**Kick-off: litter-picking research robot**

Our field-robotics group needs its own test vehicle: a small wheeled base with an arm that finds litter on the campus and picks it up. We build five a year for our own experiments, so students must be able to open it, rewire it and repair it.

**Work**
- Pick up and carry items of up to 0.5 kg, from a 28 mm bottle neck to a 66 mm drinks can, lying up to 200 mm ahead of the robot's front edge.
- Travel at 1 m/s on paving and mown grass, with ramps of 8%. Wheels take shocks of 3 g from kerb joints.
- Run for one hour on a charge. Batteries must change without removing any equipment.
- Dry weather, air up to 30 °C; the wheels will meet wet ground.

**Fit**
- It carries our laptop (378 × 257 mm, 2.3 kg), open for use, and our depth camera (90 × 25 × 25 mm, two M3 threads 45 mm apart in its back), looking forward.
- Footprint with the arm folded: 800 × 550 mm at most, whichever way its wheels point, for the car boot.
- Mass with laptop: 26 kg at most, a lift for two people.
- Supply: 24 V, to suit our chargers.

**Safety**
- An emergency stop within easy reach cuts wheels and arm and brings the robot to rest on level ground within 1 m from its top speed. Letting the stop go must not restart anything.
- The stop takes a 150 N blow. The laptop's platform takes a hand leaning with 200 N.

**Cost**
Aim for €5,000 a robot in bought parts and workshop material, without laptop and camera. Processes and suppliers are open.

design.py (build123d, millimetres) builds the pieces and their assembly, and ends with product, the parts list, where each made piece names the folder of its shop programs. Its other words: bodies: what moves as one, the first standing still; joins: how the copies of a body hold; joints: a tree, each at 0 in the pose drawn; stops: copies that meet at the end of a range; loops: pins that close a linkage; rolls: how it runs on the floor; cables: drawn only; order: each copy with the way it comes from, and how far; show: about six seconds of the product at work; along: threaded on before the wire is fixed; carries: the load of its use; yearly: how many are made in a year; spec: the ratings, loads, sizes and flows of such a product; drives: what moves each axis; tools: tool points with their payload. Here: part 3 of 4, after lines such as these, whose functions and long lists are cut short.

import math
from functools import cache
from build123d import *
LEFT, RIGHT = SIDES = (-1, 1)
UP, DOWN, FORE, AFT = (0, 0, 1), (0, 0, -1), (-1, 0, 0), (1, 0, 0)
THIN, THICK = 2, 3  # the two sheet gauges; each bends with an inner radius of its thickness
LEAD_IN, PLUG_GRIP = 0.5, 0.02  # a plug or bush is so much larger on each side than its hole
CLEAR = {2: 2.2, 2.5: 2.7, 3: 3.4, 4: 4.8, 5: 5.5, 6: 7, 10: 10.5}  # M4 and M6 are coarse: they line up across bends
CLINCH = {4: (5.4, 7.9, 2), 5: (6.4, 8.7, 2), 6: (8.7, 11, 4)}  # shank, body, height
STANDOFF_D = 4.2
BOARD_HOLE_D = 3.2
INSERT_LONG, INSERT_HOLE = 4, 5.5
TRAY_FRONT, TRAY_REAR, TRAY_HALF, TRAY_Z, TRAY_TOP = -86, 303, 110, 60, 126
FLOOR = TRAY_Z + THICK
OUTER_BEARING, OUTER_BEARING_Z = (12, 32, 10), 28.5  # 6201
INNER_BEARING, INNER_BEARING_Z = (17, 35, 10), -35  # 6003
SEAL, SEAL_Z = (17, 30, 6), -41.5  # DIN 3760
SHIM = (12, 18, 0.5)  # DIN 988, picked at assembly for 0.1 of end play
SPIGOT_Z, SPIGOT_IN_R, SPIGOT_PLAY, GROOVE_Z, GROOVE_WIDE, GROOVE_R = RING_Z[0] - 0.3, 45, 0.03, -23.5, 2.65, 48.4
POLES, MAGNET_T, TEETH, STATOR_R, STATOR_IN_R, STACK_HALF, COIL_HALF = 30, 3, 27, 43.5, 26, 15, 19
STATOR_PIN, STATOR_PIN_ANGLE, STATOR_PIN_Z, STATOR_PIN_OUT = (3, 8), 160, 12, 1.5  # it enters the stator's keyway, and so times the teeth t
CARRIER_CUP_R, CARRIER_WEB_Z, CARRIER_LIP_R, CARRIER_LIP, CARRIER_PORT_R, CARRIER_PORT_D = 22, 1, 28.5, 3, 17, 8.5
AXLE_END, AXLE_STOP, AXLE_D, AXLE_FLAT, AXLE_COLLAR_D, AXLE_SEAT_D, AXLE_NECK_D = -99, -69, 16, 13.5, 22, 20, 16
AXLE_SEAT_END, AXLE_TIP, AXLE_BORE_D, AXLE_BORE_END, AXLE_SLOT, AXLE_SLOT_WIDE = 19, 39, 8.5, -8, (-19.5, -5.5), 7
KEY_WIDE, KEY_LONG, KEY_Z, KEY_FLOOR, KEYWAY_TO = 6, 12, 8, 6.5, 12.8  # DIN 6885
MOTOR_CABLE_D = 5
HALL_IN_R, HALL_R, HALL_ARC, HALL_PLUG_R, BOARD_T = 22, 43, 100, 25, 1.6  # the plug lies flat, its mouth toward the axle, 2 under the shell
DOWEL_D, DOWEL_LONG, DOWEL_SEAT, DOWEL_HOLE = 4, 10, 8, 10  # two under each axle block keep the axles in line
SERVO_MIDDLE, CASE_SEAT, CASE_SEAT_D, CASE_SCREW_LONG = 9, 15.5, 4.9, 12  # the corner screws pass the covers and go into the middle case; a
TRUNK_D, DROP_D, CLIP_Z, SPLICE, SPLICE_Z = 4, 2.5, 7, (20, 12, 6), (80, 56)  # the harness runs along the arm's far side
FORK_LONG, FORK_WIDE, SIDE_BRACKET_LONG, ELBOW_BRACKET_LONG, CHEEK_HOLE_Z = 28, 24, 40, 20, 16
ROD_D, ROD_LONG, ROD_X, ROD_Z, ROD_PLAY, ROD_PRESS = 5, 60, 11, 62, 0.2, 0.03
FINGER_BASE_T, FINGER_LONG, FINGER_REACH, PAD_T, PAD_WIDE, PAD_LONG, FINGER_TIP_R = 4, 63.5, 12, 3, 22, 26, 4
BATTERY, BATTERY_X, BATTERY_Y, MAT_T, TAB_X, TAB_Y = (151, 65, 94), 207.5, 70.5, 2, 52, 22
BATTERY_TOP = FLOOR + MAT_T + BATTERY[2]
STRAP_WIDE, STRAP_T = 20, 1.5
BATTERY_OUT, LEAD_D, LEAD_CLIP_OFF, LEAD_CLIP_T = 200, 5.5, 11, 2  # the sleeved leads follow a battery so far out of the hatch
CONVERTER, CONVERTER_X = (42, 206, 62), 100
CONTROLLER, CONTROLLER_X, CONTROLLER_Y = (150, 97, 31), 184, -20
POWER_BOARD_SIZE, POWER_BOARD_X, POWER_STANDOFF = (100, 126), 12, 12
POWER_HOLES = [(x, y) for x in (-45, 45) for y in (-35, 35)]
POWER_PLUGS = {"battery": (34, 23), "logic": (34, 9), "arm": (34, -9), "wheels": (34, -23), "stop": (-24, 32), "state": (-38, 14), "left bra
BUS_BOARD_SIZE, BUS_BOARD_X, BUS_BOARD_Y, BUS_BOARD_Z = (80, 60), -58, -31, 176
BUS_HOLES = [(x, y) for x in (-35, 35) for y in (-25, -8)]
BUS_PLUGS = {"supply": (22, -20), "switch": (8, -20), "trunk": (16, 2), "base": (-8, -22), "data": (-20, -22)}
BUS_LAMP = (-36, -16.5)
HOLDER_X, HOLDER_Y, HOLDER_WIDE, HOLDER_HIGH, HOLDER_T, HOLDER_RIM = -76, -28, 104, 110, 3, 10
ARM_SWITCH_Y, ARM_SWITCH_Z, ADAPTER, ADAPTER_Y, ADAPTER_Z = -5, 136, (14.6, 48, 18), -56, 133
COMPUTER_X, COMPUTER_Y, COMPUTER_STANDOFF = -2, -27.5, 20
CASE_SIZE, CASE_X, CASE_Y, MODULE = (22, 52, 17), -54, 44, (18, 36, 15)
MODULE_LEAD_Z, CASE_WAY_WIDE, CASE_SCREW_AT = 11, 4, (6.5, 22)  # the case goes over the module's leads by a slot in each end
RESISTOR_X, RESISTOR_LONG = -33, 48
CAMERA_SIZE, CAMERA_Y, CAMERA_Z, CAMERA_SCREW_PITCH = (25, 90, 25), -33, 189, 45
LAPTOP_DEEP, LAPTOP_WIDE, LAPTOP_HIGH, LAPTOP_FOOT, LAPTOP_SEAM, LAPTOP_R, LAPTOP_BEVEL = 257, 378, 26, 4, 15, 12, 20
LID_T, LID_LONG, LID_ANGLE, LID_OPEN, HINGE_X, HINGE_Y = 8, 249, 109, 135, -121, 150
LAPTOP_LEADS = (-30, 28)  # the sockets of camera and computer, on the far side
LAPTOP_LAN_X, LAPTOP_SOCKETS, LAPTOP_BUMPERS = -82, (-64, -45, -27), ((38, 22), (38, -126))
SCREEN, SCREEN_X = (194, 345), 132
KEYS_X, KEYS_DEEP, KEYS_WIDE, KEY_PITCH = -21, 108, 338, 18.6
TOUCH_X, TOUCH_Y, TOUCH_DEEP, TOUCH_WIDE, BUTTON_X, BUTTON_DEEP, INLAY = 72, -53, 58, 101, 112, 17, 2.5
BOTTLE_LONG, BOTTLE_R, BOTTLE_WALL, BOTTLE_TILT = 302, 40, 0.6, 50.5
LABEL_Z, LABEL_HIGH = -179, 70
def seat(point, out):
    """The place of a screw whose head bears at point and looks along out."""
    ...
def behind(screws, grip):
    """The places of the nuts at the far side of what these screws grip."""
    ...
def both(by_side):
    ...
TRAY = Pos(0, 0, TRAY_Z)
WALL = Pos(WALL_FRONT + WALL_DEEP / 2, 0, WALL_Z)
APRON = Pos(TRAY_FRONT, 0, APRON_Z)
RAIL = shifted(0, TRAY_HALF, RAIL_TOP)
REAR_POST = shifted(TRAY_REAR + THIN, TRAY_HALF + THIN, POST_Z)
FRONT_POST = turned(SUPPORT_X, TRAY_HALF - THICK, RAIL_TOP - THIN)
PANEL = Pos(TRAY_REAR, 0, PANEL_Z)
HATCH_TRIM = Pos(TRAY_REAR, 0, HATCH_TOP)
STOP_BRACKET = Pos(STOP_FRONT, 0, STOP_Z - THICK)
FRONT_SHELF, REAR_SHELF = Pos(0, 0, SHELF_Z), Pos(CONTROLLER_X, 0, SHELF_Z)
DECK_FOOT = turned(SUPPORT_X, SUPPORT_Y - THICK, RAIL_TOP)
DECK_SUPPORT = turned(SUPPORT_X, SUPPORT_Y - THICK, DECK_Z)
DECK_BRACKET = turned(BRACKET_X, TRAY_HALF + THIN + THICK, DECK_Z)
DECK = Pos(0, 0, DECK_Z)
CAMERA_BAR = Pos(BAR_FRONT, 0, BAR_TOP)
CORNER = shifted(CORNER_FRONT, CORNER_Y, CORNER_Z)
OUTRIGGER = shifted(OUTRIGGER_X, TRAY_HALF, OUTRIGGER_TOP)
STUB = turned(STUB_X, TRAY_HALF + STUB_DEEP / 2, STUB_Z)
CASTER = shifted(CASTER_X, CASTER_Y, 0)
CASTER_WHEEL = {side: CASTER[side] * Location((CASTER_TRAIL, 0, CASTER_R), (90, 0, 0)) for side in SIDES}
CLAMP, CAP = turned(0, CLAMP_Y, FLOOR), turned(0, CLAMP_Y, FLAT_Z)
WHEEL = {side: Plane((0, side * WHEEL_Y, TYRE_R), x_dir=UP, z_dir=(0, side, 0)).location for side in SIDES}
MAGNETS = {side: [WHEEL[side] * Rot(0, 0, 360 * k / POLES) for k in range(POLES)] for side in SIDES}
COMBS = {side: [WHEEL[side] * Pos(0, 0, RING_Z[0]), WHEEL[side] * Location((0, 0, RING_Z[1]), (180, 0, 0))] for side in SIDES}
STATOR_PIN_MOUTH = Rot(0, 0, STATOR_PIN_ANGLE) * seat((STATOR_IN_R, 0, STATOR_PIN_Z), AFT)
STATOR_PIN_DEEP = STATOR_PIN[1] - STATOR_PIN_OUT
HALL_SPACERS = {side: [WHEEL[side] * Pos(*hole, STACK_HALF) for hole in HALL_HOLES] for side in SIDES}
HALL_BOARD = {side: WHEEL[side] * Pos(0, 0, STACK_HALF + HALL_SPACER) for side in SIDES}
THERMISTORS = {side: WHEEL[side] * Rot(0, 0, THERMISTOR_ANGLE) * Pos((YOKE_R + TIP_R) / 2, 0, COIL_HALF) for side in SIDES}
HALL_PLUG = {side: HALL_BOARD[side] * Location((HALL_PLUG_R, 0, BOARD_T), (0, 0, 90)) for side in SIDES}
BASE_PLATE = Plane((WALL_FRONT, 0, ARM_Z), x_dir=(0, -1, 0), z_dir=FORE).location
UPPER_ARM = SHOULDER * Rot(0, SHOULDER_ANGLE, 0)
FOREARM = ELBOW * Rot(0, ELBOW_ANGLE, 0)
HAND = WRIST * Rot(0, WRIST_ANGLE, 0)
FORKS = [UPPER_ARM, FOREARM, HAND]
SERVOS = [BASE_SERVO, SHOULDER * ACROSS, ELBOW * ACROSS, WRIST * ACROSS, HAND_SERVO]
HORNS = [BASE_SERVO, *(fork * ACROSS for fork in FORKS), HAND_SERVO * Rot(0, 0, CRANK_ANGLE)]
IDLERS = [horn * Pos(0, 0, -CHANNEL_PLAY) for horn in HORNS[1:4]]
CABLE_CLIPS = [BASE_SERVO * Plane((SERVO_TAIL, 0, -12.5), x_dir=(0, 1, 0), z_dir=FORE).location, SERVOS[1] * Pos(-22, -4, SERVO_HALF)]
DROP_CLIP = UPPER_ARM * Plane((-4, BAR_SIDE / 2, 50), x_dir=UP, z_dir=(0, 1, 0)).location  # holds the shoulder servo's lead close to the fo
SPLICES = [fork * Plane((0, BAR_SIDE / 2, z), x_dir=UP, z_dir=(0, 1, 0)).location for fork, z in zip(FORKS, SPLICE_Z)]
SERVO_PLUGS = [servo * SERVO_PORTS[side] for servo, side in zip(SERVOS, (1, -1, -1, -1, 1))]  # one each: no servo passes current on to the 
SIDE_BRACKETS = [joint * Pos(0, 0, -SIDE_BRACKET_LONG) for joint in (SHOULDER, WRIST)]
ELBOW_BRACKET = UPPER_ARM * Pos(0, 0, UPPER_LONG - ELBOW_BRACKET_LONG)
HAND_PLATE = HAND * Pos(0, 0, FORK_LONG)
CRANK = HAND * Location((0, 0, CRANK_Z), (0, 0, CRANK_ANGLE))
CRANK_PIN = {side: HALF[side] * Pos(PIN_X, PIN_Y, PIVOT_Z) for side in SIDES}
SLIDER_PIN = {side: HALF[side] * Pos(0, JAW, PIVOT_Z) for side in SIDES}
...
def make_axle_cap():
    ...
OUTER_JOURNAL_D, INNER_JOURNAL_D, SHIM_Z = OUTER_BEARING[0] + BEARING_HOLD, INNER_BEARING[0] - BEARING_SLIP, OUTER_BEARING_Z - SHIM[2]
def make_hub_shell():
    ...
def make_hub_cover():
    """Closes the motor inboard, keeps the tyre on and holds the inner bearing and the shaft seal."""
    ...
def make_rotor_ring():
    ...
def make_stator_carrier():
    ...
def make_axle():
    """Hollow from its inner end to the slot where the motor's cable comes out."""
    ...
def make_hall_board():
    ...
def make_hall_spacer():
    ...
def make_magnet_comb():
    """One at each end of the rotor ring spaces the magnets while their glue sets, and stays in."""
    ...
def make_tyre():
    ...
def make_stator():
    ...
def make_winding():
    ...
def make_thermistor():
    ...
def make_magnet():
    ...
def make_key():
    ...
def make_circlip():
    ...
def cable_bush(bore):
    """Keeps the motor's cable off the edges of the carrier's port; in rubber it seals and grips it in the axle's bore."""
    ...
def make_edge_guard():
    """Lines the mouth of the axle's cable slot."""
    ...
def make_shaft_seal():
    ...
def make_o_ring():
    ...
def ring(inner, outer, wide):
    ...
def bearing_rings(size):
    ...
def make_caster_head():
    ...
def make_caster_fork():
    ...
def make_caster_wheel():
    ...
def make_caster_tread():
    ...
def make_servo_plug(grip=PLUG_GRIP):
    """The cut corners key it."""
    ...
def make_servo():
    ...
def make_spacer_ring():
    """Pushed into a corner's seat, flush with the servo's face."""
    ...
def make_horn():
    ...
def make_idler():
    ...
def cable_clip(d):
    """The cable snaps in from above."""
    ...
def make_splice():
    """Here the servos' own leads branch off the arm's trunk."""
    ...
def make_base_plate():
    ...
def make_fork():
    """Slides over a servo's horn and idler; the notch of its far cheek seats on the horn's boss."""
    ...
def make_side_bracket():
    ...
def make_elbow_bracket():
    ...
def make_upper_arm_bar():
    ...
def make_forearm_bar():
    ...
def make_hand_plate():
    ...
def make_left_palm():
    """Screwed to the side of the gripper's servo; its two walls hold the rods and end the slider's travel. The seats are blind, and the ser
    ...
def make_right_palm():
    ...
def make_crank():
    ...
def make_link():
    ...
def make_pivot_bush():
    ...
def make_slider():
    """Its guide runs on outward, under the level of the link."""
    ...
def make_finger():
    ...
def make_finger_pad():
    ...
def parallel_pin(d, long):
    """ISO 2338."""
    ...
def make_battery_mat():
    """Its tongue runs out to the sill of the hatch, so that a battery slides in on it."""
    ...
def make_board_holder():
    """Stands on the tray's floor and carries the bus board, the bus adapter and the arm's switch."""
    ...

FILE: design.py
def make_converter_case():
    with BuildPart() as part:
        pad(*CASE_SIZE[:2], 3, (0, CASE_SIZE[2]))
        pad(MODULE[0] + 0.5, MODULE[1] + 0.5, 0.5, (0, MODULE[2]), mode=Mode.SUBTRACT)
        chamfer(part.faces().sort_by(Axis.Z)[0].inner_wires()[0].edges(), LEAD_IN)
        with BuildSketch(Plane.XZ):
            SlotCenterToCenter(2 * MODULE_LEAD_Z, CASE_WAY_WIDE, rotation=90)
            Rectangle(*[(CASE_WAY_WIDE / 2 + LEAD_IN) * math.sqrt(2)] * 2, rotation=45)  # lead-in
        extrude(amount=CASE_SIZE[1], both=True, mode=Mode.SUBTRACT)
        with GridLocations(0, 6, 1, 5):
            with Locations((0, 0, CASE_SIZE[2])):
                Box(12, 2.5, 5, mode=Mode.SUBTRACT)
        pressed_holes("Converter case-1", CASE)
    return part.part


# Each lead has a plug that fits only its own socket; the two brake leads do the same job and share one
PLUG_KINDS = {"battery": "XT60", "wheels": "Mega-Fit", "arm": "Mini-Fit 4", "logic": "Micro-Fit", "stop": "PH3", "state": "XH5", "left brake": "VH3", "right brake": "VH3",
              "supply": "XT30", "switch": "Mini-Fit 2", "trunk": "VH6", "base": "XH3", "data": "XH2"}
PLUG_SIZES = {"XT60": (15.5, 8, 22), "XT30": (10.2, 5.2, 17), "Mega-Fit": (13.5, 8.5, 25), "Mini-Fit 4": (11, 9.6, 23), "Mini-Fit 2": (11, 5.4, 23), "Micro-Fit": (9.7, 5.8, 17), "VH3": (11.8, 8.5, 14),
              "VH6": (23.7, 8.5, 14), "XH2": (7.4, 5.8, 10), "XH3": (9.9, 5.8, 10), "XH5": (14.9, 5.8, 10), "PH3": (7.9, 4.5, 8), "GH": (10.8, 7.2, 4.4)}  # mated; the GH is entered from the side
PLUG_PINS = {"XT60": (4.5, 7.2, 2), "XT30": (2.7, 5, 2), "Mega-Fit": (1.8, 5.7, 2), "Mini-Fit 4": (1.4, 5.5, 2, -2.1, 2.1), "Mini-Fit 2": (1.4, 5.5, 2), "Micro-Fit": (1.02, 3, 2), "VH3": (1.7, 3.96, 3),
             "VH6": (1.7, 3.96, 6), "XH2": (1, 2.5, 2), "XH3": (0.95, 2.5, 3), "XH5": (0.95, 2.5, 5), "PH3": (0.75, 2, 3), "GH": (0, 0, 0)}  # hole, pitch, number in a row, and the rows if there are two
PLUG_PEGS = {"Mega-Fit": [(1.8, 5.62, 3.48)], "Micro-Fit": [(1.27, e * 4.5, -1.96) for e in SIDES]}  # hole and place of the pegs that locate these Molex headers


def plug_pins(kind, at=(0, 0), play=0.0, mode=Mode.ADD):
    hole, pitch, count, *rows = PLUG_PINS[kind]
    for y in rows or [0]:
        for k in range(count):
            rod(hole - play, (-3, 0), Pos(*at) * Pos((k - (count - 1) / 2) * pitch, y), mode)

def board(size, holes, plugs):
    with BuildPart() as part:
        pad(*size, 2, (0, BOARD_T))
        pierce([Pos(x, y, BOARD_T) for x, y in holes], BOARD_HOLE_D, Location())
        for name, at in plugs.items():
            plug_pins(PLUG_KINDS[name], (*at, BOARD_T), mode=Mode.SUBTRACT)
            for hole, x, y in PLUG_PEGS.get(PLUG_KINDS[name], []):
                rod(hole, (0, BOARD_T), Pos(*at) * Pos(x, y), Mode.SUBTRACT)
    return part.part


def make_power_board():
    return board(POWER_BOARD_SIZE, POWER_HOLES, POWER_PLUGS)


def make_bus_board():
    return board(BUS_BOARD_SIZE, BUS_HOLES, BUS_PLUGS)


def plug(kind):
    """A socket on a board with its plug in it; the cut corners key it."""
    long, wide, high = PLUG_SIZES[kind]
    x, y, key = long / 2, wide / 2, wide / 4
    with BuildPart() as part:
        prism(Plane.XY, [(-x, -y), (x - key, -y), (x, key - y), (x, y - key), (x - key, y), (-x, y)], (0, high))
        for e in SIDES:
            slab((-x, x), (e * y, e * (y - 0.4)), (0.55 * high, 0.6 * high), Mode.SUBTRACT)
        plug_pins(kind, play=0.3)
    return part.part


def make_lamp():
    with BuildPart() as part:
        spun([(0, 0), (1.9, 0), (1.9, 1), (1.5, 1), (1.5, 5.3, 1.45), (0, 5.3)])
    return part.part


def make_battery():
    long, wide, high = BATTERY
    with BuildPart() as part:
        pad(long - 1, wide - 1, 2, (0, high - 9))
        pad(long, wide, 2, (high - 9, high))
        for e in SIDES:
            pad(108, 16, 2, (high, high + 2), (-17, e * TAB_Y))
            slab((TAB_X - 3.15, TAB_X + 3.15), (e * TAB_Y - 0.4, e * TAB_Y + 0.4), (high, high + 7))  # 6.3 mm tabs
    return part.part


def make_terminal_boot():
    with BuildPart() as part:
        prism(Plane.XZ, [(-10, 0), (11, 0), (11, 12, 4), (-10, 12, 2)], (-8, 8))
        slab((-3.15, 3.15), (PLUG_GRIP - 0.4, 0.4 - PLUG_GRIP), (0, 7), Mode.SUBTRACT)
    return part.part


def make_lead_clip():
    """Keeps a battery's lead off the shelf's edge."""
    clip = cable_clip(LEAD_D)
    with BuildPart() as part:
        with BuildSketch():
            Circle(5)
            with Locations((0, LEAD_CLIP_OFF / 2)):
                Rectangle(8, LEAD_CLIP_OFF)
            Circle(CLEAR[4] / 2, mode=Mode.SUBTRACT)
        extrude(amount=LEAD_CLIP_T)
        add(Pos(0, LEAD_CLIP_OFF) * clip)
    return part.part


def make_strap():
    half, high = BATTERY[0] / 2, BATTERY_TOP - TRAY_Z
    with BuildPart() as part:
        prism(Plane.XZ, [(e * (half + STRAP_T), z, STRAP_T) for e, z in ((-1, -STRAP_T), (1, -STRAP_T), (1, high + STRAP_T), (-1, high + STRAP_T))], (-STRAP_WIDE / 2, STRAP_WIDE / 2))
        slab((-half, half), (-STRAP_WIDE, STRAP_WIDE), (0, high), Mode.SUBTRACT)
    return part.part


def make_arm_converter():
    long, wide, high = CONVERTER
    with BuildPart() as part:
        pad(long, wide, 1.5, (0, high))
        for z in range(8, 36, 6):
            slab((-long / 2, 3 - long / 2), (-wide / 2 + 8, wide / 2 - 8), (z, z + 3), Mode.SUBTRACT)
        for y in (-62, 62):
            slab((-long / 2 - 6, -long / 2), (y - 8, y + 8), (44, 56))
        pierce(CONVERTER_SCREWS, 4, ARM_CONVERTER, THICK + 7)
    return part.part


def make_wheel_controller():
    long, wide, high = CONTROLLER
    with BuildPart() as part:
        pad(long, wide, 2, (0, high))
        for x in range(-56, 57, 8):
            slab((x - 1.5, x + 1.5), (-35, 35), (high - 2, high), Mode.SUBTRACT)
        for y in (-28, -8):
            slab((-long / 2 - 6, -long / 2), (y - 8, y + 8), (12, 24))
        for x in (-40, -10, 15):
            slab((x - 8, x + 8), (wide / 2, wide / 2 + 4), (12, 24))
        pierce(CONTROLLER_SCREWS, 4, WHEEL_CONTROLLER, THIN + 8)
        pierce(CONTROLLER_LID_SCREWS, 3, WHEEL_CONTROLLER, 6)
    return part.part


def make_logic_converter():
    with BuildPart() as part:
        pad(*MODULE[:2], 1, (0, MODULE[2]))
    return part.part


def make_brake_resistor():
    with BuildPart() as part:
        slab((-8, 8), (-RESISTOR_LONG / 2, RESISTOR_LONG / 2), (0, 9))
        rod(15, (-RESISTOR_LONG / 2, RESISTOR_LONG / 2), Location((0, 0, 13), (90, 0, 0)))
        pierce(RESISTOR_SCREWS, 3, RESISTOR, THIN + 6)
    return part.part


def make_bus_adapter():
    long, wide, high = ADAPTER
    with BuildPart() as part:
        pad(long, wide, 2, (-high / 2, high / 2), (long / 2, 0))
        pierce(ADAPTER_SCREWS, 3, BUS_ADAPTER, HOLDER_RIM + 6)
    return part.part


def make_computer():
    with BuildPart() as part:
        pad(56, 85, 3, (0, BOARD_T))
        pierce(COMPUTER_SCREWS, CLEAR[2.5], COMPUTER)
        slab((-27, -22), (-15, 35), (BOARD_T, BOARD_T + 8.5))  # pin header
        slab((-10, 6), (2, 18), (BOARD_T, BOARD_T + 6))  # processor with its heat sink
        for y in (-6, 10, 28):  # sockets for the laptop, the CAN bus and the supply
            slab((20, 28), (y - 4.5, y + 4.5), (BOARD_T, BOARD_T + 6))
        slab((-12, -2), (35, 42.5), (BOARD_T, BOARD_T + 6))  # input for the stop circuit's state
    return part.part


def make_computer_socket():
    with BuildPart() as part:
        slab((-7.2, 7.2), (0, 17), (0, 15.5))
        for z in (1.5, 9):
            slab((-6.2, 6.2), (0, 9), (z, z + 5), Mode.SUBTRACT)
    return part.part


def camera_outline(inset=0.0):
    with BuildSketch(Plane.YZ) as outline:
        RectangleRounded(CAMERA_SIZE[1] - 2 * inset, CAMERA_SIZE[2] - 2 * inset, 11 - inset)
    return outline.sketch


def make_camera():
    deep = CAMERA_SIZE[0]
    with BuildPart() as part:
        extrude(camera_outline(), -deep)
        fillet(part.edges().group_by(Axis.X)[0] + part.edges().group_by(Axis.X)[-1], 1.2)
        extrude(Pos(-deep) * camera_outline(2), 1, mode=Mode.SUBTRACT)
        slab((-11, -9.5), (-30, 30), (CAMERA_SIZE[2] / 2 - 1, CAMERA_SIZE[2]), Mode.SUBTRACT)  # vent
        pierce(CAMERA_SCREWS, 3, CAMERA, THIN + 3.5)
        pierce([seat((-12, 0, -CAMERA_SIZE[2] / 2), DOWN)], 6.35, Location(), 6)  # 1/4-20
    return part.part


def make_camera_window():
    with BuildPart() as part:
        extrude(camera_outline(2), 1)
        for y, d in ((-32.5, 9), (-17.5, 7), (11, 8), (32.5, 7)):  # colour, left, projector, right
            rod(d, (0, 0.4), seat((0, y, 0), AFT), Mode.SUBTRACT)
    return part.part


def panel_part(d, head):
    """A part that goes into a panel from outside: its thread and body behind the flange, then its head as (radius, z)."""
    with BuildPart() as part:
        spun([(0, -30), (d / 2 - 1, -30), (d / 2 - 1, -10), (d / 2, -10), (d / 2, 0), *head, (0, head[-1][1])])
    return part.part


def make_fuse_holder():
    return panel_part(16, [(10, 0), (10, 3), (7, 3), (7, 12, 1.5)])


def make_charge_socket():
    return panel_part(16, [(9.5, 0), (9.5, 2), (8, 2), (8, 8, 0.5)])


def make_main_switch():
    body = panel_part(22, [(14.5, 0), (14.5, 5, 1), (10, 5), (10, 8)])
    with BuildPart() as part:
        add(body)
        pad(24, 7, 3, (8, 19))
    return part.part


def make_stop_button():
    return panel_part(22, [(14.5, 0), (14.5, 6), (9, 6), (9, 13), (16, 13), (16, 23, 6)])


def make_start_button():
    """Its collar guards it against a knock."""
    return panel_part(22, [(14.5, 0), (14.5, 9, 1), (11.5, 9), (11.5, 8)])


def panel_nut(d):
    with BuildPart() as part:
        with BuildSketch():
            RegularPolygon(d / 2 + 2, 6, major_radius=False)
            Circle(d / 2, mode=Mode.SUBTRACT)
        extrude(amount=3)
    return part.part


def make_arm_switch():
    with BuildPart() as part:
        pad(14, 14, 1, (-16, 0))
        rod(12, (0, 9))
        rod(4, (9, 20))
    return part.part


def make_switch_cap():
    with BuildPart() as part:
        spun([(2, 10), (5, 10), (6, 27, 3), (0, 27), (0, 20), (2, 20)])
    return part.part


# ======================================================================== laptop and bottle
def laptop_ports():
    near = -LAPTOP_WIDE / 2
    rod(6.5, (-8, 0), seat((-100, near, 19), (0, -1, 0)), Mode.SUBTRACT)  # power jack
    for x, long, zs in ((LAPTOP_LAN_X, 13, (13, 22)), *((x, 13, (16.5, 21.5)) for x in LAPTOP_SOCKETS)):
        slab((x - long / 2, x + long / 2), (near, near + 8), zs, Mode.SUBTRACT)
    for x in LAPTOP_LEADS:
        slab((x - 6.5, x + 6.5), (-near - 8, -near), (16.5, 21.5), Mode.SUBTRACT)


def make_laptop_base():
    with BuildPart() as part:
        for z, inset in ((LAPTOP_FOOT, LAPTOP_BEVEL), (LAPTOP_SEAM, 0)):
            with BuildSketch(Plane.XY.offset(z)):
                RectangleRounded(LAPTOP_DEEP - 2 * inset, LAPTOP_WIDE - 2 * inset, LAPTOP_R)
        loft()
        slab((LAPTOP_LAN_X - 7.5, LAPTOP_LAN_X + 7.5), (-LAPTOP_WIDE / 2, 10 - LAPTOP_WIDE / 2), (11, LAPTOP_SEAM))  # the network socket's flap
        laptop_ports()
    return part.part


def make_laptop_strip():
    """Keeps the laptop on the deck."""
    with BuildPart() as part:
        pad(25, 200, 3, (0, LAPTOP_FOOT))
    return part.part


def make_laptop_top():
    top, near = LAPTOP_HIGH, -LAPTOP_WIDE / 2
    with BuildPart() as part:
        pad(LAPTOP_DEEP, LAPTOP_WIDE, LAPTOP_R, (LAPTOP_SEAM, top))
        fillet(part.edges().group_by(Axis.Z)[-1], 1.5)
        laptop_ports()
        slab((-12, 115), (near, near + 0.6), (LAPTOP_SEAM, top - 4), Mode.SUBTRACT)  # disc drive
        slab((-11, 58), (near + 0.2, near + 1), (LAPTOP_SEAM + 0.5, top - 4.5))  # its bezel, in two parts
        slab((59, 114), (near + 0.2, near + 1), (LAPTOP_SEAM + 0.5, top - 4.5))
        for x in LAPTOP_SOCKETS:
            slab((x - 5.5, x + 5.5), (near + 1, near + 8), (19, 20.8))  # tongue
        for at in LAPTOP_BUMPERS:
            pad(2.5, 12, 1, (top, top + 0.3), at)
        pad(KEYS_DEEP, KEYS_WIDE, 3, (top - 3, top), (KEYS_X, 0), Mode.SUBTRACT)
        pad(22, 270, 2, (top - 0.5, top), (-94, 0), Mode.SUBTRACT)  # speaker
        pad(TOUCH_DEEP, TOUCH_WIDE, 3, (top - INLAY, top), (TOUCH_X, TOUCH_Y), Mode.SUBTRACT)
        pad(BUTTON_DEEP, TOUCH_WIDE, 2, (top - INLAY, top), (BUTTON_X, TOUCH_Y), Mode.SUBTRACT)
        pad(4, 16, 1.5, (top - 1, top), (49, 146), Mode.SUBTRACT)  # fingerprint reader
        for side in SIDES:
            pad(10, 22, 2, (top - 0.6, top), (-95, side * 159), Mode.SUBTRACT)
            pad(8.4, 20.4, 1.2, (top - 0.6, top), (-95, side * 159))  # power and mute buttons
            slab((HINGE_X - 3, HINGE_X + 3), (side * HINGE_Y - 12, side * HINGE_Y + 12), (top - 1, HINGE_Z))
            rod(LID_T, (-12, 12), Location((HINGE_X, side * HINGE_Y, HINGE_Z), (90, 0, 0)))
            rod(4, (-18, 18), Location((HINGE_X, side * HINGE_Y, HINGE_Z), (90, 0, 0)))
    return part.part


def make_laptop_keys():
    rows = [[1] * 13 + [2], [1.5] + [1] * 12 + [1.5], [1.75] + [1] * 12 + [1.25], [1.25] + [1] * 11 + [2.75], [1.25, 1, 1.25, 1.25, 5.25, 1, 1, 1, 1, 1]]
    rows = [row + [0.75] * 4 for row in rows]  # number pad
    caps = [(k, sum(row[:n]), units, 1) for k, row in enumerate(rows) for n, units in enumerate(row)]
    caps += [(1.5, 13.75, 1.25, 2), (1.5, 17.25, 0.75, 2), (3.5, 17.25, 0.75, 2), (4, 15, 1.5, 1)]  # return, and the number pad's plus, enter and nought
    first = Pos(22.5 - KEYS_DEEP / 2, 1.5 - KEYS_WIDE / 2)
    with BuildPart() as part:
        pad(KEYS_DEEP, KEYS_WIDE, 3, (0, 1))
        with BuildSketch(Plane.XY.offset(1)):
            with Locations((7.5 - KEYS_DEEP / 2, 0)):
                with GridLocations(0, (KEYS_WIDE - 3) / 20, 1, 20):
                    Rectangle(8, 13.5)
            for row, start, units, deep in caps:
                with Locations(first * Pos(row * KEY_PITCH, (start + units / 2) * KEY_PITCH)):
                    Rectangle(deep * KEY_PITCH - 3, units * KEY_PITCH - 3)
            with Locations(first * Pos(4 * KEY_PITCH, 13.5 * KEY_PITCH)):  # parts the arrows up and down
                Rectangle(2, KEY_PITCH, mode=Mode.SUBTRACT)
        extrude(amount=2)
    return part.part


def make_laptop_touch_pad():
    with BuildPart() as part:
        pad(TOUCH_DEEP, TOUCH_WIDE, 3, (0, INLAY - 0.6))
    return part.part


def make_laptop_button():
    with BuildPart() as part:
        pad(BUTTON_DEEP - 1, TOUCH_WIDE / 2 - 1, 2, (0, INLAY))
    return part.part


def make_laptop_lid():
    half = LAPTOP_WIDE / 2
    with BuildPart() as part:
        prism(Plane.XY, [(0, -half), (LID_LONG, -half, LAPTOP_R), (LID_LONG, half, LAPTOP_R), (0, half)], (-LID_T / 2, LID_T / 2))
        fillet(part.edges().group_by(Axis.Z)[-1].filter_by(lambda edge: edge.center().X > 1), 3)
        rod(LID_T, (-half + 4, half - 4), Rot(90, 0, 0))
        for side in SIDES:
            slab((-5, 6.5), (side * HINGE_Y - 12.2, side * HINGE_Y + 12.2), (-5, 5), Mode.SUBTRACT)
            rod(4.1, (-18.2, 18.2), Location((0, side * HINGE_Y, 0), (90, 0, 0)), Mode.SUBTRACT)
        pad(SCREEN[0] + 2, SCREEN[1] + 2, 1, (-LID_T / 2, 2 - LID_T / 2), (SCREEN_X, 0), Mode.SUBTRACT)
    return part.part


def make_laptop_screen():
    with BuildPart() as part:
        pad(*SCREEN, 1, (1 - LID_T / 2, 2 - LID_T / 2), (SCREEN_X, 0))
    return part.part


BOTTLE_SIDE = [(14, -24), (18, -38), (24, -56), (32.5, -83), (BOTTLE_R, LABEL_Z + LABEL_HIGH)], [(BOTTLE_R, LABEL_Z), (38.5, -193), (37.5, -210), (39, -242), (41, -272), (37.5, -294), (30, -BOTTLE_LONG)]


def make_bottle():
    def side(inset):
        shoulder, belly = ([(r - inset, max(z, inset - BOTTLE_LONG)) for r, z in curve] for curve in BOTTLE_SIDE)
        with BuildSketch(Plane.XZ) as outline:
            with BuildLine():
                Polyline((0, -1.5), (14 - 4 * inset, -1.5), (14 - 4 * inset, -22), shoulder[0])
                Spline(*shoulder)
                Line(shoulder[-1], belly[0])
                Spline(*belly)
                Polyline(belly[-1], (22, belly[-1][1] + 3), (0, belly[-1][1] + 12), (0, -1.5))
            make_face()
        return outline.sketch

    with BuildPart() as part:
        revolve(side(0), Axis.Z)
        rod(33, (-19, -17))  # neck ring, PCO 28
        revolve(side(BOTTLE_WALL), Axis.Z, mode=Mode.SUBTRACT)
    return part.part


def make_bottle_cap():
    with BuildPart() as part:
        spun([(0, 0), (15.3, 0, 1), (15.3, -13), (14, -13), (14, -1.5), (0, -1.5)])
    return part.part


def make_bottle_label():
    return ring(2 * BOTTLE_R, 2 * BOTTLE_R + 0.6, LABEL_HIGH)


# ======================================================================== standard parts
def shank(d, long):
    return [(d / 2, 0), (d / 2, 0.12 * d - long), (0.38 * d, -long), (0, -long)]


def hex_socket(across, top, deep):
    with BuildSketch(Plane.XY.offset(top)) as socket:
        RegularPolygon(across / 2, 6, major_radius=False)
    extrude(socket.sketch, -deep, mode=Mode.SUBTRACT)


@cache
def cap_screw(d, long):
    """ISO 4762."""
    head, key = {2: (3.8, 1.5), 2.5: (4.5, 2), 3: (5.5, 2.5), 4: (7, 3), 5: (8.5, 4), 6: (10, 5)}[d]
    with BuildPart() as part:
        spun([(0, d), (0.45 * head, d), (head / 2, 0.9 * d), (head / 2, 0), *shank(d, long)])
        hex_socket(key, d, 0.55 * d)
    return part.part


@cache
def button_screw(d, long):
    """ISO 7380."""
    head, key = {2.5: (4.7, 1.5), 3: (5.7, 2), 4: (7.6, 2.5), 5: (9.5, 3), 6: (10.5, 4)}[d]
    high = 0.55 * d
    with BuildPart() as part:
        with BuildSketch(Plane.XZ):
            with BuildLine():
                Polyline((head / 2, 0.15 * high), (head / 2, 0), *shank(d, long), (0, high), (0.62 * key, high))
                RadiusArc((0.62 * key, high), (head / 2, 0.15 * high), 0.65 * head)
            make_face()
        revolve(axis=Axis.Z)
        hex_socket(key, high, 0.6 * high)
    return part.part


def make_deck_screw():
    """DIN 7984."""
    with BuildPart() as part:
        spun([(0, 4), (5, 4, 0.6), (5, 0), *shank(6, 10)])
        hex_socket(4, 4, 3)
    return part.part


def make_caster_bolt():
    """ISO 4017."""
    with BuildPart() as part:
        with BuildSketch():
            RegularPolygon(8, 6, major_radius=False)
        extrude(amount=6.4)
        spun([(0, 0), (10, 0), (10, 5), (8, 6.4), (0, 6.4)], mode=Mode.INTERSECT)
        spun([(0, 0), *shank(10, 20)])
    return part.part


def clinch_nut(d):
    neck, body, high = CLINCH[d]
    with BuildPart() as part:
        spun([(d / 2, -0.9), (neck / 2, -0.9), (neck / 2, 0), (body / 2, 0), (body / 2, high), (d / 2, high)])
    return part.part


def insert(d):
    with BuildPart() as part:
        spun([(d / 2, 0), (d / 2 + 0.5, 0), (d / 2 + 0.5, -INSERT_LONG), (d / 2, -INSERT_LONG)])
    return part.part


def put(piece, places):
    return [place * piece for place in (places.values() if isinstance(places, dict) else places)]


def in_wheels(piece, z=0, x=0):
    return [WHEEL[side] * Pos(x, 0, z) * piece for side in SIDES]


# ======================================================================== assembly
if __name__ == "__main__":
    outer_inner_ring, outer_outer_ring = bearing_rings(OUTER_BEARING)
    inner_inner_ring, inner_outer_ring = bearing_rings(INNER_BEARING)
    assembly = Compound(children=[
        TRAY * make_tray(),  # Tray-1
        WALL * make_front_wall(),  # Front wall-1
        APRON * make_apron(),  # Apron-1
        RAIL[LEFT] * make_left_rail(),  # Left rail-1
        RAIL[RIGHT] * make_right_rail(),  # Right rail-1
        REAR_POST[LEFT] * make_left_rear_post(),  # Left rear post-1
        REAR_POST[RIGHT] * make_right_rear_post(),  # Right rear post-1
        *put(make_front_post(), FRONT_POST),  # Front post
        PANEL * make_rear_panel(),  # Rear panel-1
        HATCH_TRIM * make_hatch_trim(),  # Hatch trim-1
        STOP_BRACKET * make_stop_bracket(),  # Stop bracket-1
        FRONT_SHELF * make_front_shelf(),  # Front shelf-1
        REAR_SHELF * make_rear_shelf(),  # Rear shelf-1
        CAMERA_BAR * make_camera_bar(),  # Camera bar-1
        *put(make_corner_block(), CORNER),  # Corner block
        *put(make_deck_foot(), DECK_FOOT),  # Deck foot
        *put(make_deck_support(), DECK_SUPPORT),  # Deck support
        *put(make_deck_bracket(), DECK_BRACKET),  # Deck bracket
        DECK * make_deck(),  # Deck-1
        OUTRIGGER[LEFT] * make_left_outrigger(),  # Left outrigger-1
        OUTRIGGER[RIGHT] * make_right_outrigger(),  # Right outrigger-1
        *put(make_outrigger_block(), STUB),  # Outrigger block
        TRAY * make_axle_beam(),  # Axle beam-1
        *put(make_axle_block(), CLAMP),  # Axle block
        *put(parallel_pin(DOWEL_D, DOWEL_LONG), sunk(both(DOWELS), DOWEL_LONG)),  # Dowel
        *put(make_axle_cap(), CAP),  # Axle cap
        *put(make_caster_head(), CASTER),  # Caster head
        *put(make_caster_fork(), CASTER),  # Caster fork
        *put(make_caster_wheel(), CASTER_WHEEL),  # Caster wheel
        *put(make_caster_tread(), CASTER_WHEEL),  # Caster tread
        *put(ring(CLEAR[10], 20, 2), CASTER_WASHER),  # Caster washer
        *in_wheels(make_tyre()),  # Tyre
        *in_wheels(make_hub_shell()),  # Hub shell
        *in_wheels(make_hub_cover()),  # Hub cover
        *in_wheels(make_rotor_ring()),  # Rotor ring
        *put(make_magnet(), both(MAGNETS)),  # Magnet
        *put(make_magnet_comb(), both(COMBS)),  # Magnet comb
        *in_wheels(make_stator()),  # Stator
        *in_wheels(make_winding()),  # Winding
        *put(make_thermistor(), THERMISTORS),  # Thermistor
        *in_wheels(make_stator_carrier()),  # Stator carrier
        *put(parallel_pin(*STATOR_PIN), [WHEEL[side] * STATOR_PIN_MOUTH * Pos(0, 0, -STATOR_PIN_DEEP) for side in SIDES]),  # Stator pin
        *in_wheels(make_axle()),  # Axle
        *in_wheels(make_key(), KEY_Z, -KEY_FLOOR),  # Key
        *in_wheels(cable_bush(6.5), STACK_HALF, CARRIER_PORT_R),  # Cable bush
        *put(cable_bush(MOTOR_CABLE_D), [WHEEL[side] * seat((0, 0, AXLE_END), DOWN) for side in SIDES]),  # Cable seal
        *in_wheels(make_edge_guard(), sum(AXLE_SLOT) / 2),  # Edge guard
        *in_wheels(make_circlip(), STACK_HALF),  # Circlip
        *in_wheels(ring(*SHIM), SHIM_Z),  # Shim
        *in_wheels(outer_inner_ring, OUTER_BEARING_Z),  # Shell bearing inner ring
        *in_wheels(outer_outer_ring, OUTER_BEARING_Z),  # Shell bearing outer ring
        *in_wheels(inner_inner_ring, INNER_BEARING_Z),  # Cover bearing inner ring
        *in_wheels(inner_outer_ring, INNER_BEARING_Z),  # Cover bearing outer ring
        *in_wheels(make_shaft_seal(), SEAL_Z),  # Shaft seal
        *in_wheels(make_o_ring(), GROOVE_Z + GROOVE_WIDE / 2),  # Cover O-ring
        *put(make_hall_board(), HALL_BOARD),  # Hall board
        *put(plug("GH"), HALL_PLUG),  # Hall plug
        *put(make_hall_spacer(), PLACES["Hall spacer"]),  # Hall spacer
        *put(make_servo(), SERVOS),  # Servo
        *put(make_horn(), HORNS),  # Servo horn
        *put(make_idler(), IDLERS),  # Servo idler
        *put(make_spacer_ring(), PLACES["Spacer ring"]),  # Spacer ring
        *put(make_servo_plug(), SERVO_PLUGS),  # Servo plug
        *put(cable_clip(TRUNK_D), CABLE_CLIPS),  # Cable clip
        DROP_CLIP * cable_clip(DROP_D),  # Servo lead clip-1
        *put(make_splice(), SPLICES),  # Harness splice
        BASE_PLATE * make_base_plate(),  # Base plate-1
        *put(make_side_bracket(), SIDE_BRACKETS),  # Side bracket
        *put(make_fork(), FORKS),  # Fork
        UPPER_ARM * Pos(0, 0, FORK_LONG) * make_upper_arm_bar(),  # Upper arm bar-1
        ELBOW_BRACKET * make_elbow_bracket(),  # Elbow bracket-1
        FOREARM * Pos(0, 0, FORK_LONG) * make_forearm_bar(),  # Forearm bar-1
        HAND_PLATE * make_hand_plate(),  # Hand plate-1
        PALM[LEFT] * make_left_palm(),  # Left palm-1
        PALM[RIGHT] * make_right_palm(),  # Right palm-1
        *put(parallel_pin(ROD_D, ROD_LONG), both(RODS)),  # Guide rod
        CRANK * make_crank(),  # Crank-1
        *put(make_link(), LINK),  # Link

        *put(make_pivot_bush(), PIVOTS),  # Pivot bush
        *put(make_slider(), SLIDER),  # Slider
        *put(make_finger(), FINGER),  # Finger
        *put(make_finger_pad(), PAD),  # Finger pad
        Pos(BATTERY_X, 0, FLOOR) * make_battery_mat(),  # Battery mat-1
        *put(make_battery(), BATTERIES),  # Battery
        *put(make_terminal_boot(), BOOTS),  # Terminal boot
        *put(make_lead_clip(), LEAD_CLIPS),  # Lead clip
        *put(make_strap(), STRAPS),  # Battery strap
        ARM_CONVERTER * make_arm_converter(),  # Arm converter-1
        WHEEL_CONTROLLER * make_wheel_controller(),  # Wheel controller-1
        RESISTOR * make_brake_resistor(),  # Brake resistor-1
        CASE * make_converter_case(),  # Converter case-1
        CASE * make_logic_converter(),  # Logic converter-1
        COMPUTER * make_computer(),  # Computer-1
        *put(make_computer_socket(), [COMPUTER * Pos(x, -44.5, BOARD_T) for x in (-18, 0, 18)]),  # Computer socket
        POWER_BOARD * make_power_board(),  # Power board-1
        HOLDER * make_board_holder(),  # Board holder-1
        BUS_BOARD * make_bus_board(),  # Bus board-1
        BUS_BOARD * Pos(*BUS_LAMP, BOARD_T) * make_lamp(),  # Power lamp-1
        POWER_PLUG["battery"] * plug(PLUG_KINDS["battery"]),  # Main plug-1
        POWER_PLUG["wheels"] * plug(PLUG_KINDS["wheels"]),  # Wheel plug-1
        POWER_PLUG["arm"] * plug(PLUG_KINDS["arm"]),  # Arm plug-1
        POWER_PLUG["logic"] * plug(PLUG_KINDS["logic"]),  # Logic plug-1
        POWER_PLUG["stop"] * plug(PLUG_KINDS["stop"]),  # Stop plug-1
        POWER_PLUG["state"] * plug(PLUG_KINDS["state"]),  # State plug-1
        *put(plug(PLUG_KINDS["left brake"]), [POWER_PLUG["left brake"], POWER_PLUG["right brake"]]),  # Brake plug
        BUS_PLUG["supply"] * plug(PLUG_KINDS["supply"]),  # Supply plug-1
        BUS_PLUG["switch"] * plug(PLUG_KINDS["switch"]),  # Switch plug-1
        BUS_PLUG["trunk"] * plug(PLUG_KINDS["trunk"]),  # Bus plug-1
        BUS_PLUG["base"] * plug(PLUG_KINDS["base"]),  # Signal plug-1
        BUS_PLUG["data"] * plug(PLUG_KINDS["data"]),  # Data plug-1
        BUS_ADAPTER * make_bus_adapter(),  # Bus adapter-1
        ARM_SWITCH * make_arm_switch(),  # Arm switch-1
        ARM_SWITCH * make_switch_cap(),  # Switch cap-1
        ARM_SWITCH * Pos(0, 0, HOLDER_T) * panel_nut(12),  # Switch nut-1
        FUSE * make_fuse_holder(),  # Fuse holder-1
        CHARGE_FUSE * make_fuse_holder(),  # Charge fuse holder-1
        CHARGE_SOCKET * make_charge_socket(),  # Charge socket-1
        MAIN_SWITCH * make_main_switch(),  # Main switch-1
        STOP_BUTTON * make_stop_button(),  # Stop button-1
        START_BUTTON * make_start_button(),  # Start button-1
        *put(panel_nut(16), behind([FUSE, CHARGE_FUSE, CHARGE_SOCKET], THIN)),  # Panel nut M16
        *put(panel_nut(22), behind([MAIN_SWITCH, START_BUTTON], THIN) + behind([STOP_BUTTON], THICK)),  # Panel nut M22
        CAMERA * make_camera(),  # Camera-1
        CAMERA * Pos(-CAMERA_SIZE[0]) * make_camera_window(),  # Camera window-1
        *put(make_laptop_strip(), [LAPTOP * Pos(e * 70, 25) for e in SIDES]),  # Laptop strip
        LAPTOP * make_laptop_base(),  # Laptop base-1
        LAPTOP * make_laptop_top(),  # Laptop top case-1
        LAPTOP * Pos(KEYS_X, 0, LAPTOP_HIGH - 3) * make_laptop_keys(),  # Laptop keyboard-1
        LAPTOP * Pos(TOUCH_X, TOUCH_Y, LAPTOP_HIGH - INLAY) * make_laptop_touch_pad(),  # Laptop touch pad-1
        *put(make_laptop_button(), [LAPTOP * Pos(BUTTON_X, TOUCH_Y + side * TOUCH_WIDE / 4, LAPTOP_HIGH - INLAY) for side in SIDES]),  # Laptop button
        LID * make_laptop_lid(),  # Laptop lid-1
        LID * make_laptop_screen(),  # Laptop screen-1
        BOTTLE * make_bottle(),  # Bottle-1
        BOTTLE * make_bottle_cap(),  # Bottle cap-1
        BOTTLE * Pos(0, 0, LABEL_Z) * make_bottle_label(),  # Bottle label-1
        *put(button_screw(4, 8), PLACES["Frame screw"]),  # Frame screw
        *put(button_screw(5, 12), PLACES["Block screw"]),  # Block screw
        *put(button_screw(4, 10), PLACES["Bracket screw"]),  # Bracket screw
        *put(cap_screw(5, 20), PLACES["Outrigger bolt"]),  # Outrigger bolt
        *put(cap_screw(5, 12), PLACES["Wall screw"]),  # Wall screw
        *put(make_deck_screw(), PLACES["Deck screw"]),  # Deck screw
        *put(cap_screw(6, 60), PLACES["Clamp bolt"]),  # Clamp bolt
        *put(make_caster_bolt(), PLACES["Caster bolt"]),  # Caster bolt
        *put(cap_screw(4, 12), PLACES["Cover screw"]),  # Cover screw
        *put(button_screw(3, 4), PLACES["Hall screw"]),  # Hall screw
        *put(button_screw(3, 5), PLACES["Controller screw"]),  # Controller screw
        *put(button_screw(3, 6), PLACES["Equipment screw"]),  # Equipment screw
        *put(button_screw(3, 5), PLACES["Camera screw"]),  # Camera screw
        *put(button_screw(3, 14), PLACES["Adapter screw"]),  # Adapter screw
        *put(cap_screw(3, 8), PLACES["Finger screw"]),  # Finger screw
        *put(cap_screw(2, 4), PLACES["Horn screw"]),  # Horn screw
        *put(cap_screw(2.5, 6), PLACES["Servo screw"]),  # Servo screw
        *put(cap_screw(2.5, 8), PLACES["Link screw"]),  # Link screw
        *put(cap_screw(2.5, 16), PLACES["Through screw"]),  # Through screw
        *put(cap_screw(2.5, 20), PLACES["Hand screw"]),  # Hand screw
        *put(cap_screw(2.5, 5), PLACES["Plate screw"]),  # Plate screw
        *put(button_screw(2.5, CASE_SCREW_LONG), PLACES["Case screw"]),  # Case screw
        *put(clinch_nut(4), PLACES["Clinch nut M4"]),  # Clinch nut M4
        *put(clinch_nut(5), PLACES["Clinch nut M5"]),  # Clinch nut M5
        *put(clinch_nut(6), PLACES["Clinch nut M6"]),  # Clinch nut M6
        *put(ring(3, STANDOFF_D, POWER_STANDOFF), PLACES["Board standoff"]),  # Board standoff
        *put(ring(2.5, STANDOFF_D, COMPUTER_STANDOFF), PLACES["Computer standoff"]),  # Computer standoff
        *put(insert(3), PLACES["Insert M3"]),  # Insert M3
        *put(insert(2.5), PLACES["Insert M2.5"]),  # Insert M2.5
    ])


# ======================================================================== product
def point(place, x=0, y=0, z=0):
    return tuple((place * Pos(x, y, z)).position)


def way(place, x=0, y=0, z=1):
    return tuple(round(v, 6) for v in (place * Pos(x, y, z)).position - place.position)


def names(piece, places):
    return [f"{piece}-{PLACES[piece].index(place) + 1}" for place in places]


def copies(number, *pieces):
    return [f"{piece}-{number}" for piece in pieces]


def step(pieces, direction, travel=40):
    return {"put": [pieces] if isinstance(pieces, str) else pieces, "from": direction, "travel": travel}


def fit(piece, places, travel=16):
    """Steps that put these fasteners in, each along its own axis."""
    return [step(names(piece, [place for place in places if way(place) == direction]), direction, travel) for direction in dict.fromkeys(map(way, places))]


def pressing(host):
    return [{"put": [host]}, *(one for name, fastener, places in PRESSED if name == host for one in fit(fastener, places, 22 if "standoff" in fastener else 6))]


def group(name, steps, direction, travel=40):
    return [{"group": name, "steps": steps}, step(f"@{name}", direction, travel)]


def with_nuts(host, direction, travel=40, more=()):
    return group(host.lower().replace("-", " "), [*pressing(host), *more], direction, travel)


def magnets(side):
    return [f"Magnet-{(NUMBER[side] - 1) * POLES + k + 1}" for k in range(POLES)]


def wheel_steps(side):
    n, out, into, name = NUMBER[side], (0, side, 0), (0, -side, 0), HANDED[side].lower()
    stator = [{"put": [f"Stator carrier-{n}"]}, step(f"Stator pin-{n}", way(WHEEL[side] * STATOR_PIN_MOUTH), 10), step(copies(n, "Stator", "Winding"), out), step(f"Thermistor-{n}", out, 6), step(f"Cable bush-{n}", out, 22),
              *fit("Hall spacer", HALL_SPACERS[side], 12), *group(f"{name} Hall board", [{"put": [f"Hall board-{n}"]}, step(f"Hall plug-{n}", out, 10)], out, 10), *fit("Hall screw", HALL_SCREWS[side], 8)]
    rotor = [{"put": [f"Rotor ring-{n}"]}, step(f"Magnet comb-{2 * n}", out, 15), step(magnets(side), into, 45), step(f"Magnet comb-{2 * n - 1}", into, 15)]
    shell = [{"put": [f"Hub shell-{n}"]}, step(copies(n, "Shell bearing inner ring", "Shell bearing outer ring"), into, 70),
             *group(f"{name} rotor", rotor, into, 55), step(f"Tyre-{n}", into, 70)]
    cover = [{"put": [f"Hub cover-{n}"]}, step(f"Shaft seal-{n}", out, 25), step(copies(n, "Cover bearing inner ring", "Cover bearing outer ring"), out, 20), step(f"Cover O-ring-{n}", out, 10)]
    wheel = [{"put": [f"Axle-{n}"]}, step(f"Key-{n}", DOWN, 10), step(f"Edge guard-{n}", UP, 10), step(f"Cable seal-{n}", into, 16),
             *group(f"{name} stator", stator, out, 65), step(f"Circlip-{n}", out, 30), step(f"Shim-{n}", out, 15),
             *group(f"{name} shell", shell, out, 75), *group(f"{name} cover", cover, into, 85), *fit("Cover screw", COVER_SCREWS[side])]
    return [*group(f"{name} drive", wheel, out, 50), step(f"Axle cap-{n}", into), *fit("Clamp bolt", CLAMP_BOLTS[side], 62)]


def servo_steps(k):
    unit = copies(k, "Servo", "Servo horn") + ([f"Servo idler-{k - 1}"] if 1 < k < 5 else []) + names("Case screw", SERVO_CASE_SCREWS[k - 1])
    return [{"put": unit}, *fit("Spacer ring", SPACER_RINGS[k - 1], 4)]


def palm_steps(side):
    n, out = NUMBER[side], (0, side, 0)
    palm = [{"put": [f"{HANDED[side]} palm-1"]}, *with_nuts(f"Slider-{n}", way(HAND), 20), step([f"Guide rod-{2 * n - 1}", f"Guide rod-{2 * n}"], (0, -side, 0), ROD_LONG + 5)]
    return [*group(f"{HANDED[side].lower()} jaw", palm, out, 20), *fit("Servo screw", PALM_SCREWS[side], 10)]


def link_steps(k, bar, bracket, servo_from):
    along = way(FORKS[k])
    link = [{"put": [bar]}, step(bracket, along), *fit("Link screw", BAR_END_SCREWS[k], 10), step(f"Fork-{k + 1}", way(FORKS[k], z=-1)), *fit("Link screw", FORK_SCREWS[k], 10),
            *group(f"servo {k + 3}", servo_steps(k + 3), servo_from, 50), *fit("Through screw", TAIL_SCREWS[k + 1], 18)]
    return [*group(bar[:-6].lower(), link, along, 30), *fit("Horn screw", CHEEK_SCREWS[k], 8)]


def battery_steps(side):
    """The leads reach out through the hatch, so the tabs are covered before the battery goes in."""
    n, name = NUMBER[side], f"{HANDED[side].lower()} battery"
    return [{"group": name, "steps": [{"put": [f"Battery-{n}"]}, step([f"Terminal boot-{2 * n - 1}", f"Terminal boot-{2 * n}"], UP, 10)]},
            {"put": [f"@{name}"], "path": [(0, -side * BATTERY_Y, 0), (BATTERY_OUT, 0, 0)]}]


UPPER_FRAME_STEPS = [
    *pressing("Left rail-1"),
    *with_nuts("Rear shelf-1", DOWN, 50, [step(["Wheel controller-1", *names("Controller screw", CONTROLLER_LID_SCREWS)], UP), *fit("Frame screw", CONTROLLER_SCREWS[::3]),
                                         step(["Lead clip-1", "Lead clip-2"], DOWN, 15), *fit("Bracket screw", LEAD_CLIP_SCREWS)]),
    *with_nuts("Right rail-1", UP), *fit("Frame screw", both(REAR_SHELF_SCREWS)),
    *with_nuts("Front shelf-1", DOWN, 50, [
        step(["Computer-1", "Computer socket-1", "Computer socket-2", "Computer socket-3"], UP), *fit("Servo screw", COMPUTER_SCREWS),
        step(["Logic converter-1", "Brake resistor-1"], UP), *with_nuts("Converter case-1", UP), *fit("Equipment screw", CASE_SCREWS + RESISTOR_SCREWS)]),
    *fit("Frame screw", both(FRONT_SHELF_SCREWS)),
    step(["Corner block-1", "Corner block-2"], DOWN), *fit("Frame screw", both(CORNER_SIDE_SCREWS) + both(CORNER_TOP_SCREWS)),
    *group("camera", [{"put": ["Camera bar-1"]}, step(["Camera-1", "Camera window-1"], FORE), *fit("Camera screw", CAMERA_SCREWS)], UP), *fit("Frame screw", both(BAR_SCREWS)),
]
PANEL_STEPS = [
    step("Hatch trim-1", DOWN, 10), step(copies(1, "Fuse holder", "Charge fuse holder", "Charge socket", "Main switch", "Start button"), AFT),
    step([f"Panel nut M{d}-{k + 1}" for d, count in ((16, 3), (22, 2)) for k in range(count)], FORE),
]
POWER_SOCKETS = [*copies(1, "Main plug", "Wheel plug", "Arm plug", "Logic plug", "Stop plug", "State plug"), "Brake plug-1", "Brake plug-2"]
BUS_SOCKETS = copies(1, "Supply plug", "Switch plug", "Bus plug", "Signal plug", "Data plug", "Power lamp")
HOLDER_STEPS = [
    step("Arm switch-1", AFT), step("Switch nut-1", FORE, 25), step("Switch cap-1", FORE, 15), step("Bus adapter-1", AFT), *fit("Adapter screw", ADAPTER_SCREWS),
    *group("bus board", [{"put": ["Bus board-1"]}, step(BUS_SOCKETS, AFT, 10)], AFT), *fit("Equipment screw", BUS_SCREWS),
]
HAND_STEPS = [
    {"put": ["Fork-3"]}, step("Hand plate-1", way(HAND)), *fit("Plate screw", FORK_SCREWS[2], 8), *group("servo 5", servo_steps(5), way(HAND)),
    *fit("Hand screw", HAND_HEAD_SCREWS, 22), *fit("Through screw", HAND_TAIL_SCREWS, 18), *palm_steps(LEFT), *palm_steps(RIGHT),
    *with_nuts("Crank-1", way(HAND), 20), *fit("Horn screw", CRANK_SCREWS, 8), step(["Link-1", "Link-2"], way(HAND), 20),
    step([f"Pivot bush-{k}" for k in range(1, 5)], way(HAND), 10), *fit("Link screw", PIVOT_SCREWS, 10),
    *(one for s in SIDES for one in group(f"{HANDED[s].lower()} finger", [{"put": [f"Finger-{NUMBER[s]}"]}, step(f"Finger pad-{NUMBER[s]}", (0, -s, 0), 10)], way(HAND), 20)),
    *fit("Finger screw", both(FINGER_SCREWS), 10),
]
ORDER = [
    *pressing("Tray-1"),
    *(step(f"Outrigger block-{NUMBER[s]}", (0, s, 0)) for s in SIDES), *fit("Outrigger bolt", both(STUB_SCREWS), 28),
    step(["Left outrigger-1", "Right outrigger-1"], UP, 50), *fit("Block screw", both(OUTRIGGER_SCREWS)),
    *(step(copies(NUMBER[s], "Caster head", "Caster fork", "Caster wheel", "Caster tread"), DOWN, 50) for s in SIDES),
    step(["Caster washer-1", "Caster washer-2"], UP, 10), *fit("Caster bolt", both(CASTER_BOLTS), 25),
    *(one for n in (1, 2) for one in group(f"axle block {n}", [{"put": [f"Axle block-{n}"]}, step([f"Dowel-{2 * n - 1}", f"Dowel-{2 * n}"], DOWN, 10)], UP, 70)),
    step("Axle beam-1", DOWN, 20), *fit("Block screw", both(CLAMP_SCREWS)),
    *(one for s in SIDES for one in with_nuts(f"Front post-{NUMBER[s]}", UP)), *fit("Frame screw", both(FRONT_POST_SCREWS)),
    step("Apron-1", FORE), step("Front wall-1", FORE), *fit("Wall screw", WALL_SCREWS, 32),
    *wheel_steps(LEFT), *wheel_steps(RIGHT),
    *group("power board", [{"put": ["Power board-1"]}, step(POWER_SOCKETS, UP, 10)], UP, 130), *fit("Equipment screw", POWER_SCREWS),
    step("Arm converter-1", UP, 70), *fit("Frame screw", CONVERTER_SCREWS),
    *with_nuts("Board holder-1", UP, 140, HOLDER_STEPS), *fit("Equipment screw", HOLDER_SCREWS),
    step("Battery mat-1", UP, 70),
    # Each piece of the frame is screwed on before the next comes: the panel stands in the corner of the left post, and the upper frame lies on four points
    *with_nuts("Left rear post-1", (0, LEFT, 0)), *fit("Frame screw", POST_ROW[LEFT][:1] + POST_BACK[LEFT][:1]),
    {"group": "rear panel", "steps": [*pressing("Rear panel-1"), *PANEL_STEPS]}, {"put": ["@rear panel"], "path": [(0, 0, 1), (0, 6, 0), (0, 0, 140)]},
    *fit("Frame screw", POST_ROW[LEFT][1:3] + POST_BACK[LEFT][1:]),
    {"group": "upper frame", "steps": UPPER_FRAME_STEPS}, {"put": ["@upper frame"], "path": [(0, 0, 14), (-10, 0, 0), (0, 0, 80)]}, *fit("Frame screw", POST_ROW[LEFT][3:]),
    *(one for s in SIDES for one in (*with_nuts(f"Deck foot-{NUMBER[s]}", UP), *fit("Bracket screw", FOOT_SCREWS[s]))),
    *with_nuts("Right rear post-1", (0, RIGHT, 0)), *fit("Frame screw", POST_ROW[RIGHT] + POST_BACK[RIGHT]),
    *(one for s in SIDES for piece, screws in (("support", SUPPORT_SCREWS), ("bracket", BRACKET_SCREWS)) for one in (*with_nuts(f"Deck {piece}-{NUMBER[s]}", UP, 60), *fit("Frame screw", screws[s]))),
    *group("stop", [{"put": ["Stop bracket-1"]}, step("Stop button-1", UP), step("Panel nut M22-3", DOWN)], AFT), *fit("Bracket screw", STOP_SCREWS),
    *group("arm base", [*servo_steps(1), step("Base plate-1", AFT, 10), *fit("Through screw", BASE_SERVO_SCREWS, 18)], FORE, 20), *fit("Equipment screw", BASE_PLATE_SCREWS),
    step("Side bracket-1", FORE, 20), *fit("Horn screw", BASE_HORN_SCREWS, 8), *group("servo 2", servo_steps(2), FORE), *fit("Through screw", TAIL_SCREWS[0], 18),
    *link_steps(0, "Upper arm bar-1", "Elbow bracket-1", way(UPPER_ARM)), *link_steps(1, "Forearm bar-1", "Side bracket-2", way(FOREARM)),
    *group("hand", HAND_STEPS, way(HAND), 30), *fit("Horn screw", CHEEK_SCREWS[2], 8),
    *(step(f"{piece}-{n}", way(place), 6) for piece, places in (("Servo plug", SERVO_PLUGS), ("Cable clip", CABLE_CLIPS), ("Servo lead clip", [DROP_CLIP]), ("Harness splice", SPLICES)) for n, place in enumerate(places, 1)),
    step("Deck-1", UP), *fit("Deck screw", PLACES["Deck screw"]),
    *(one for s in SIDES for one in battery_steps(s)),
    {"put": ["Battery strap-1", "Battery strap-2"], "in_place": "threaded"},
    step(["Laptop strip-1", "Laptop strip-2"], UP, 10),
    step(["Laptop base-1", "Laptop top case-1", "Laptop keyboard-1", "Laptop touch pad-1", "Laptop button-1", "Laptop button-2", "Laptop lid-1", "Laptop screen-1"], UP),
    step(["Bottle-1", "Bottle cap-1", "Bottle label-1"], way(BOTTLE, z=-1), 50),
]

BODIES = {"frame": []}
JOINS = [[name, host, "press"] for host, fastener, places in PRESSED for name in names(fastener, places)]  # nuts and standoffs clinch, and the knurled inserts are set hot
JOINTS, LOOPS, DRIVES = [], [], []
for s in SIDES:
    n, hand = NUMBER[s], HANDED[s].lower()
    combs = [f"Magnet comb-{k}" for k in (2 * n - 1, 2 * n)]
    pivots = {where: [f"Pivot bush-{PIVOTS.index(pin[s]) + 1}", *names("Link screw", [PIVOT_SCREWS[PIVOTS.index(pin[s])]]), *names("Insert M2.5", [pin[s]])] for where, pin in (("crank", CRANK_PIN), ("slider", SLIDER_PIN))}
    BODIES[f"{hand} wheel"] = copies(n, "Tyre", "Hub shell", "Hub cover", "Rotor ring", "Shell bearing outer ring", "Cover bearing outer ring", "Shaft seal", "Cover O-ring") + magnets(s) + combs + names("Cover screw", COVER_SCREWS[s])
    BODIES[f"{hand} caster fork"] = [f"Caster fork-{n}"]
    BODIES[f"{hand} caster wheel"] = copies(n, "Caster wheel", "Caster tread")
    BODIES["crank"] = BODIES.get("crank", ["Crank-1", "Servo horn-5", *names("Horn screw", CRANK_SCREWS)]) + pivots["crank"]
    BODIES[f"{hand} link"] = [f"Link-{n}"]
    BODIES[f"{hand} finger"] = copies(n, "Slider", "Finger", "Finger pad") + pivots["slider"] + names("Finger screw", FINGER_SCREWS[s]) + names("Insert M3", sunk(FINGER_SCREWS[s], FINGER_BASE_T))
    JOINS += [[*copies(n, a, b), how] for a, b, how in (
        ("Tyre", "Hub shell", "glue"), ("Rotor ring", "Hub shell", "press"), ("Shell bearing outer ring", "Hub shell", "press"), ("Shell bearing inner ring", "Axle", "press"),
        ("Cover bearing outer ring", "Hub cover", "press"), ("Shaft seal", "Hub cover", "press"), ("Stator", "Stator carrier", "press"),
        ("Key", "Axle", "press"), ("Edge guard", "Axle", "glue"), ("Cable bush", "Stator carrier", "press"), ("Cable seal", "Axle", "press"),
        ("Circlip", "Axle", "snap"), ("Stator pin", "Stator carrier", "press"), ("Hall plug", "Hall board", "solder"), ("Thermistor", "Winding", "glue"), ("Finger pad", "Finger", "glue"), ("Battery strap", "Battery", "tie"))]
    JOINS += [[magnet, f"Rotor ring-{n}", "glue"] for magnet in magnets(s) + combs]
    for piece, host in (("Guide rod", f"{HANDED[s]} palm-1"), ("Terminal boot", f"Battery-{n}"), ("Dowel", f"Axle block-{n}")):
        JOINS += [[f"{piece}-{k}", host, "press"] for k in (2 * n - 1, 2 * n)]
    JOINTS += [
        {"name": f"{hand} wheel", "type": "hinge", "on": "frame", "moves": f"{hand} wheel", "at": point(WHEEL[s]), "axis": (0, -1, 0)},
        {"name": f"{hand} caster swivel", "type": "hinge", "on": "frame", "moves": f"{hand} caster fork", "at": point(CASTER[s], z=84), "axis": UP},
        {"name": f"{hand} caster wheel", "type": "hinge", "on": f"{hand} caster fork", "moves": f"{hand} caster wheel", "at": point(CASTER_WHEEL[s]), "axis": (0, -1, 0)},
    ]
    # 1.1 N m an ampere and 1.3 ohm. The rated torque burns 34 W hot: 91 C in the winding and 59 C in the shell, standing in air of 25 C.
    # The peak is the controller's limit of 11 A, which it lowers from 100 C in the winding; the speed is without load
    DRIVES.append({"joint": f"{hand} wheel", "by": copies(n, "Stator", "Rotor ring"), "rated": 5, "peak": 12, "speed": 1140})
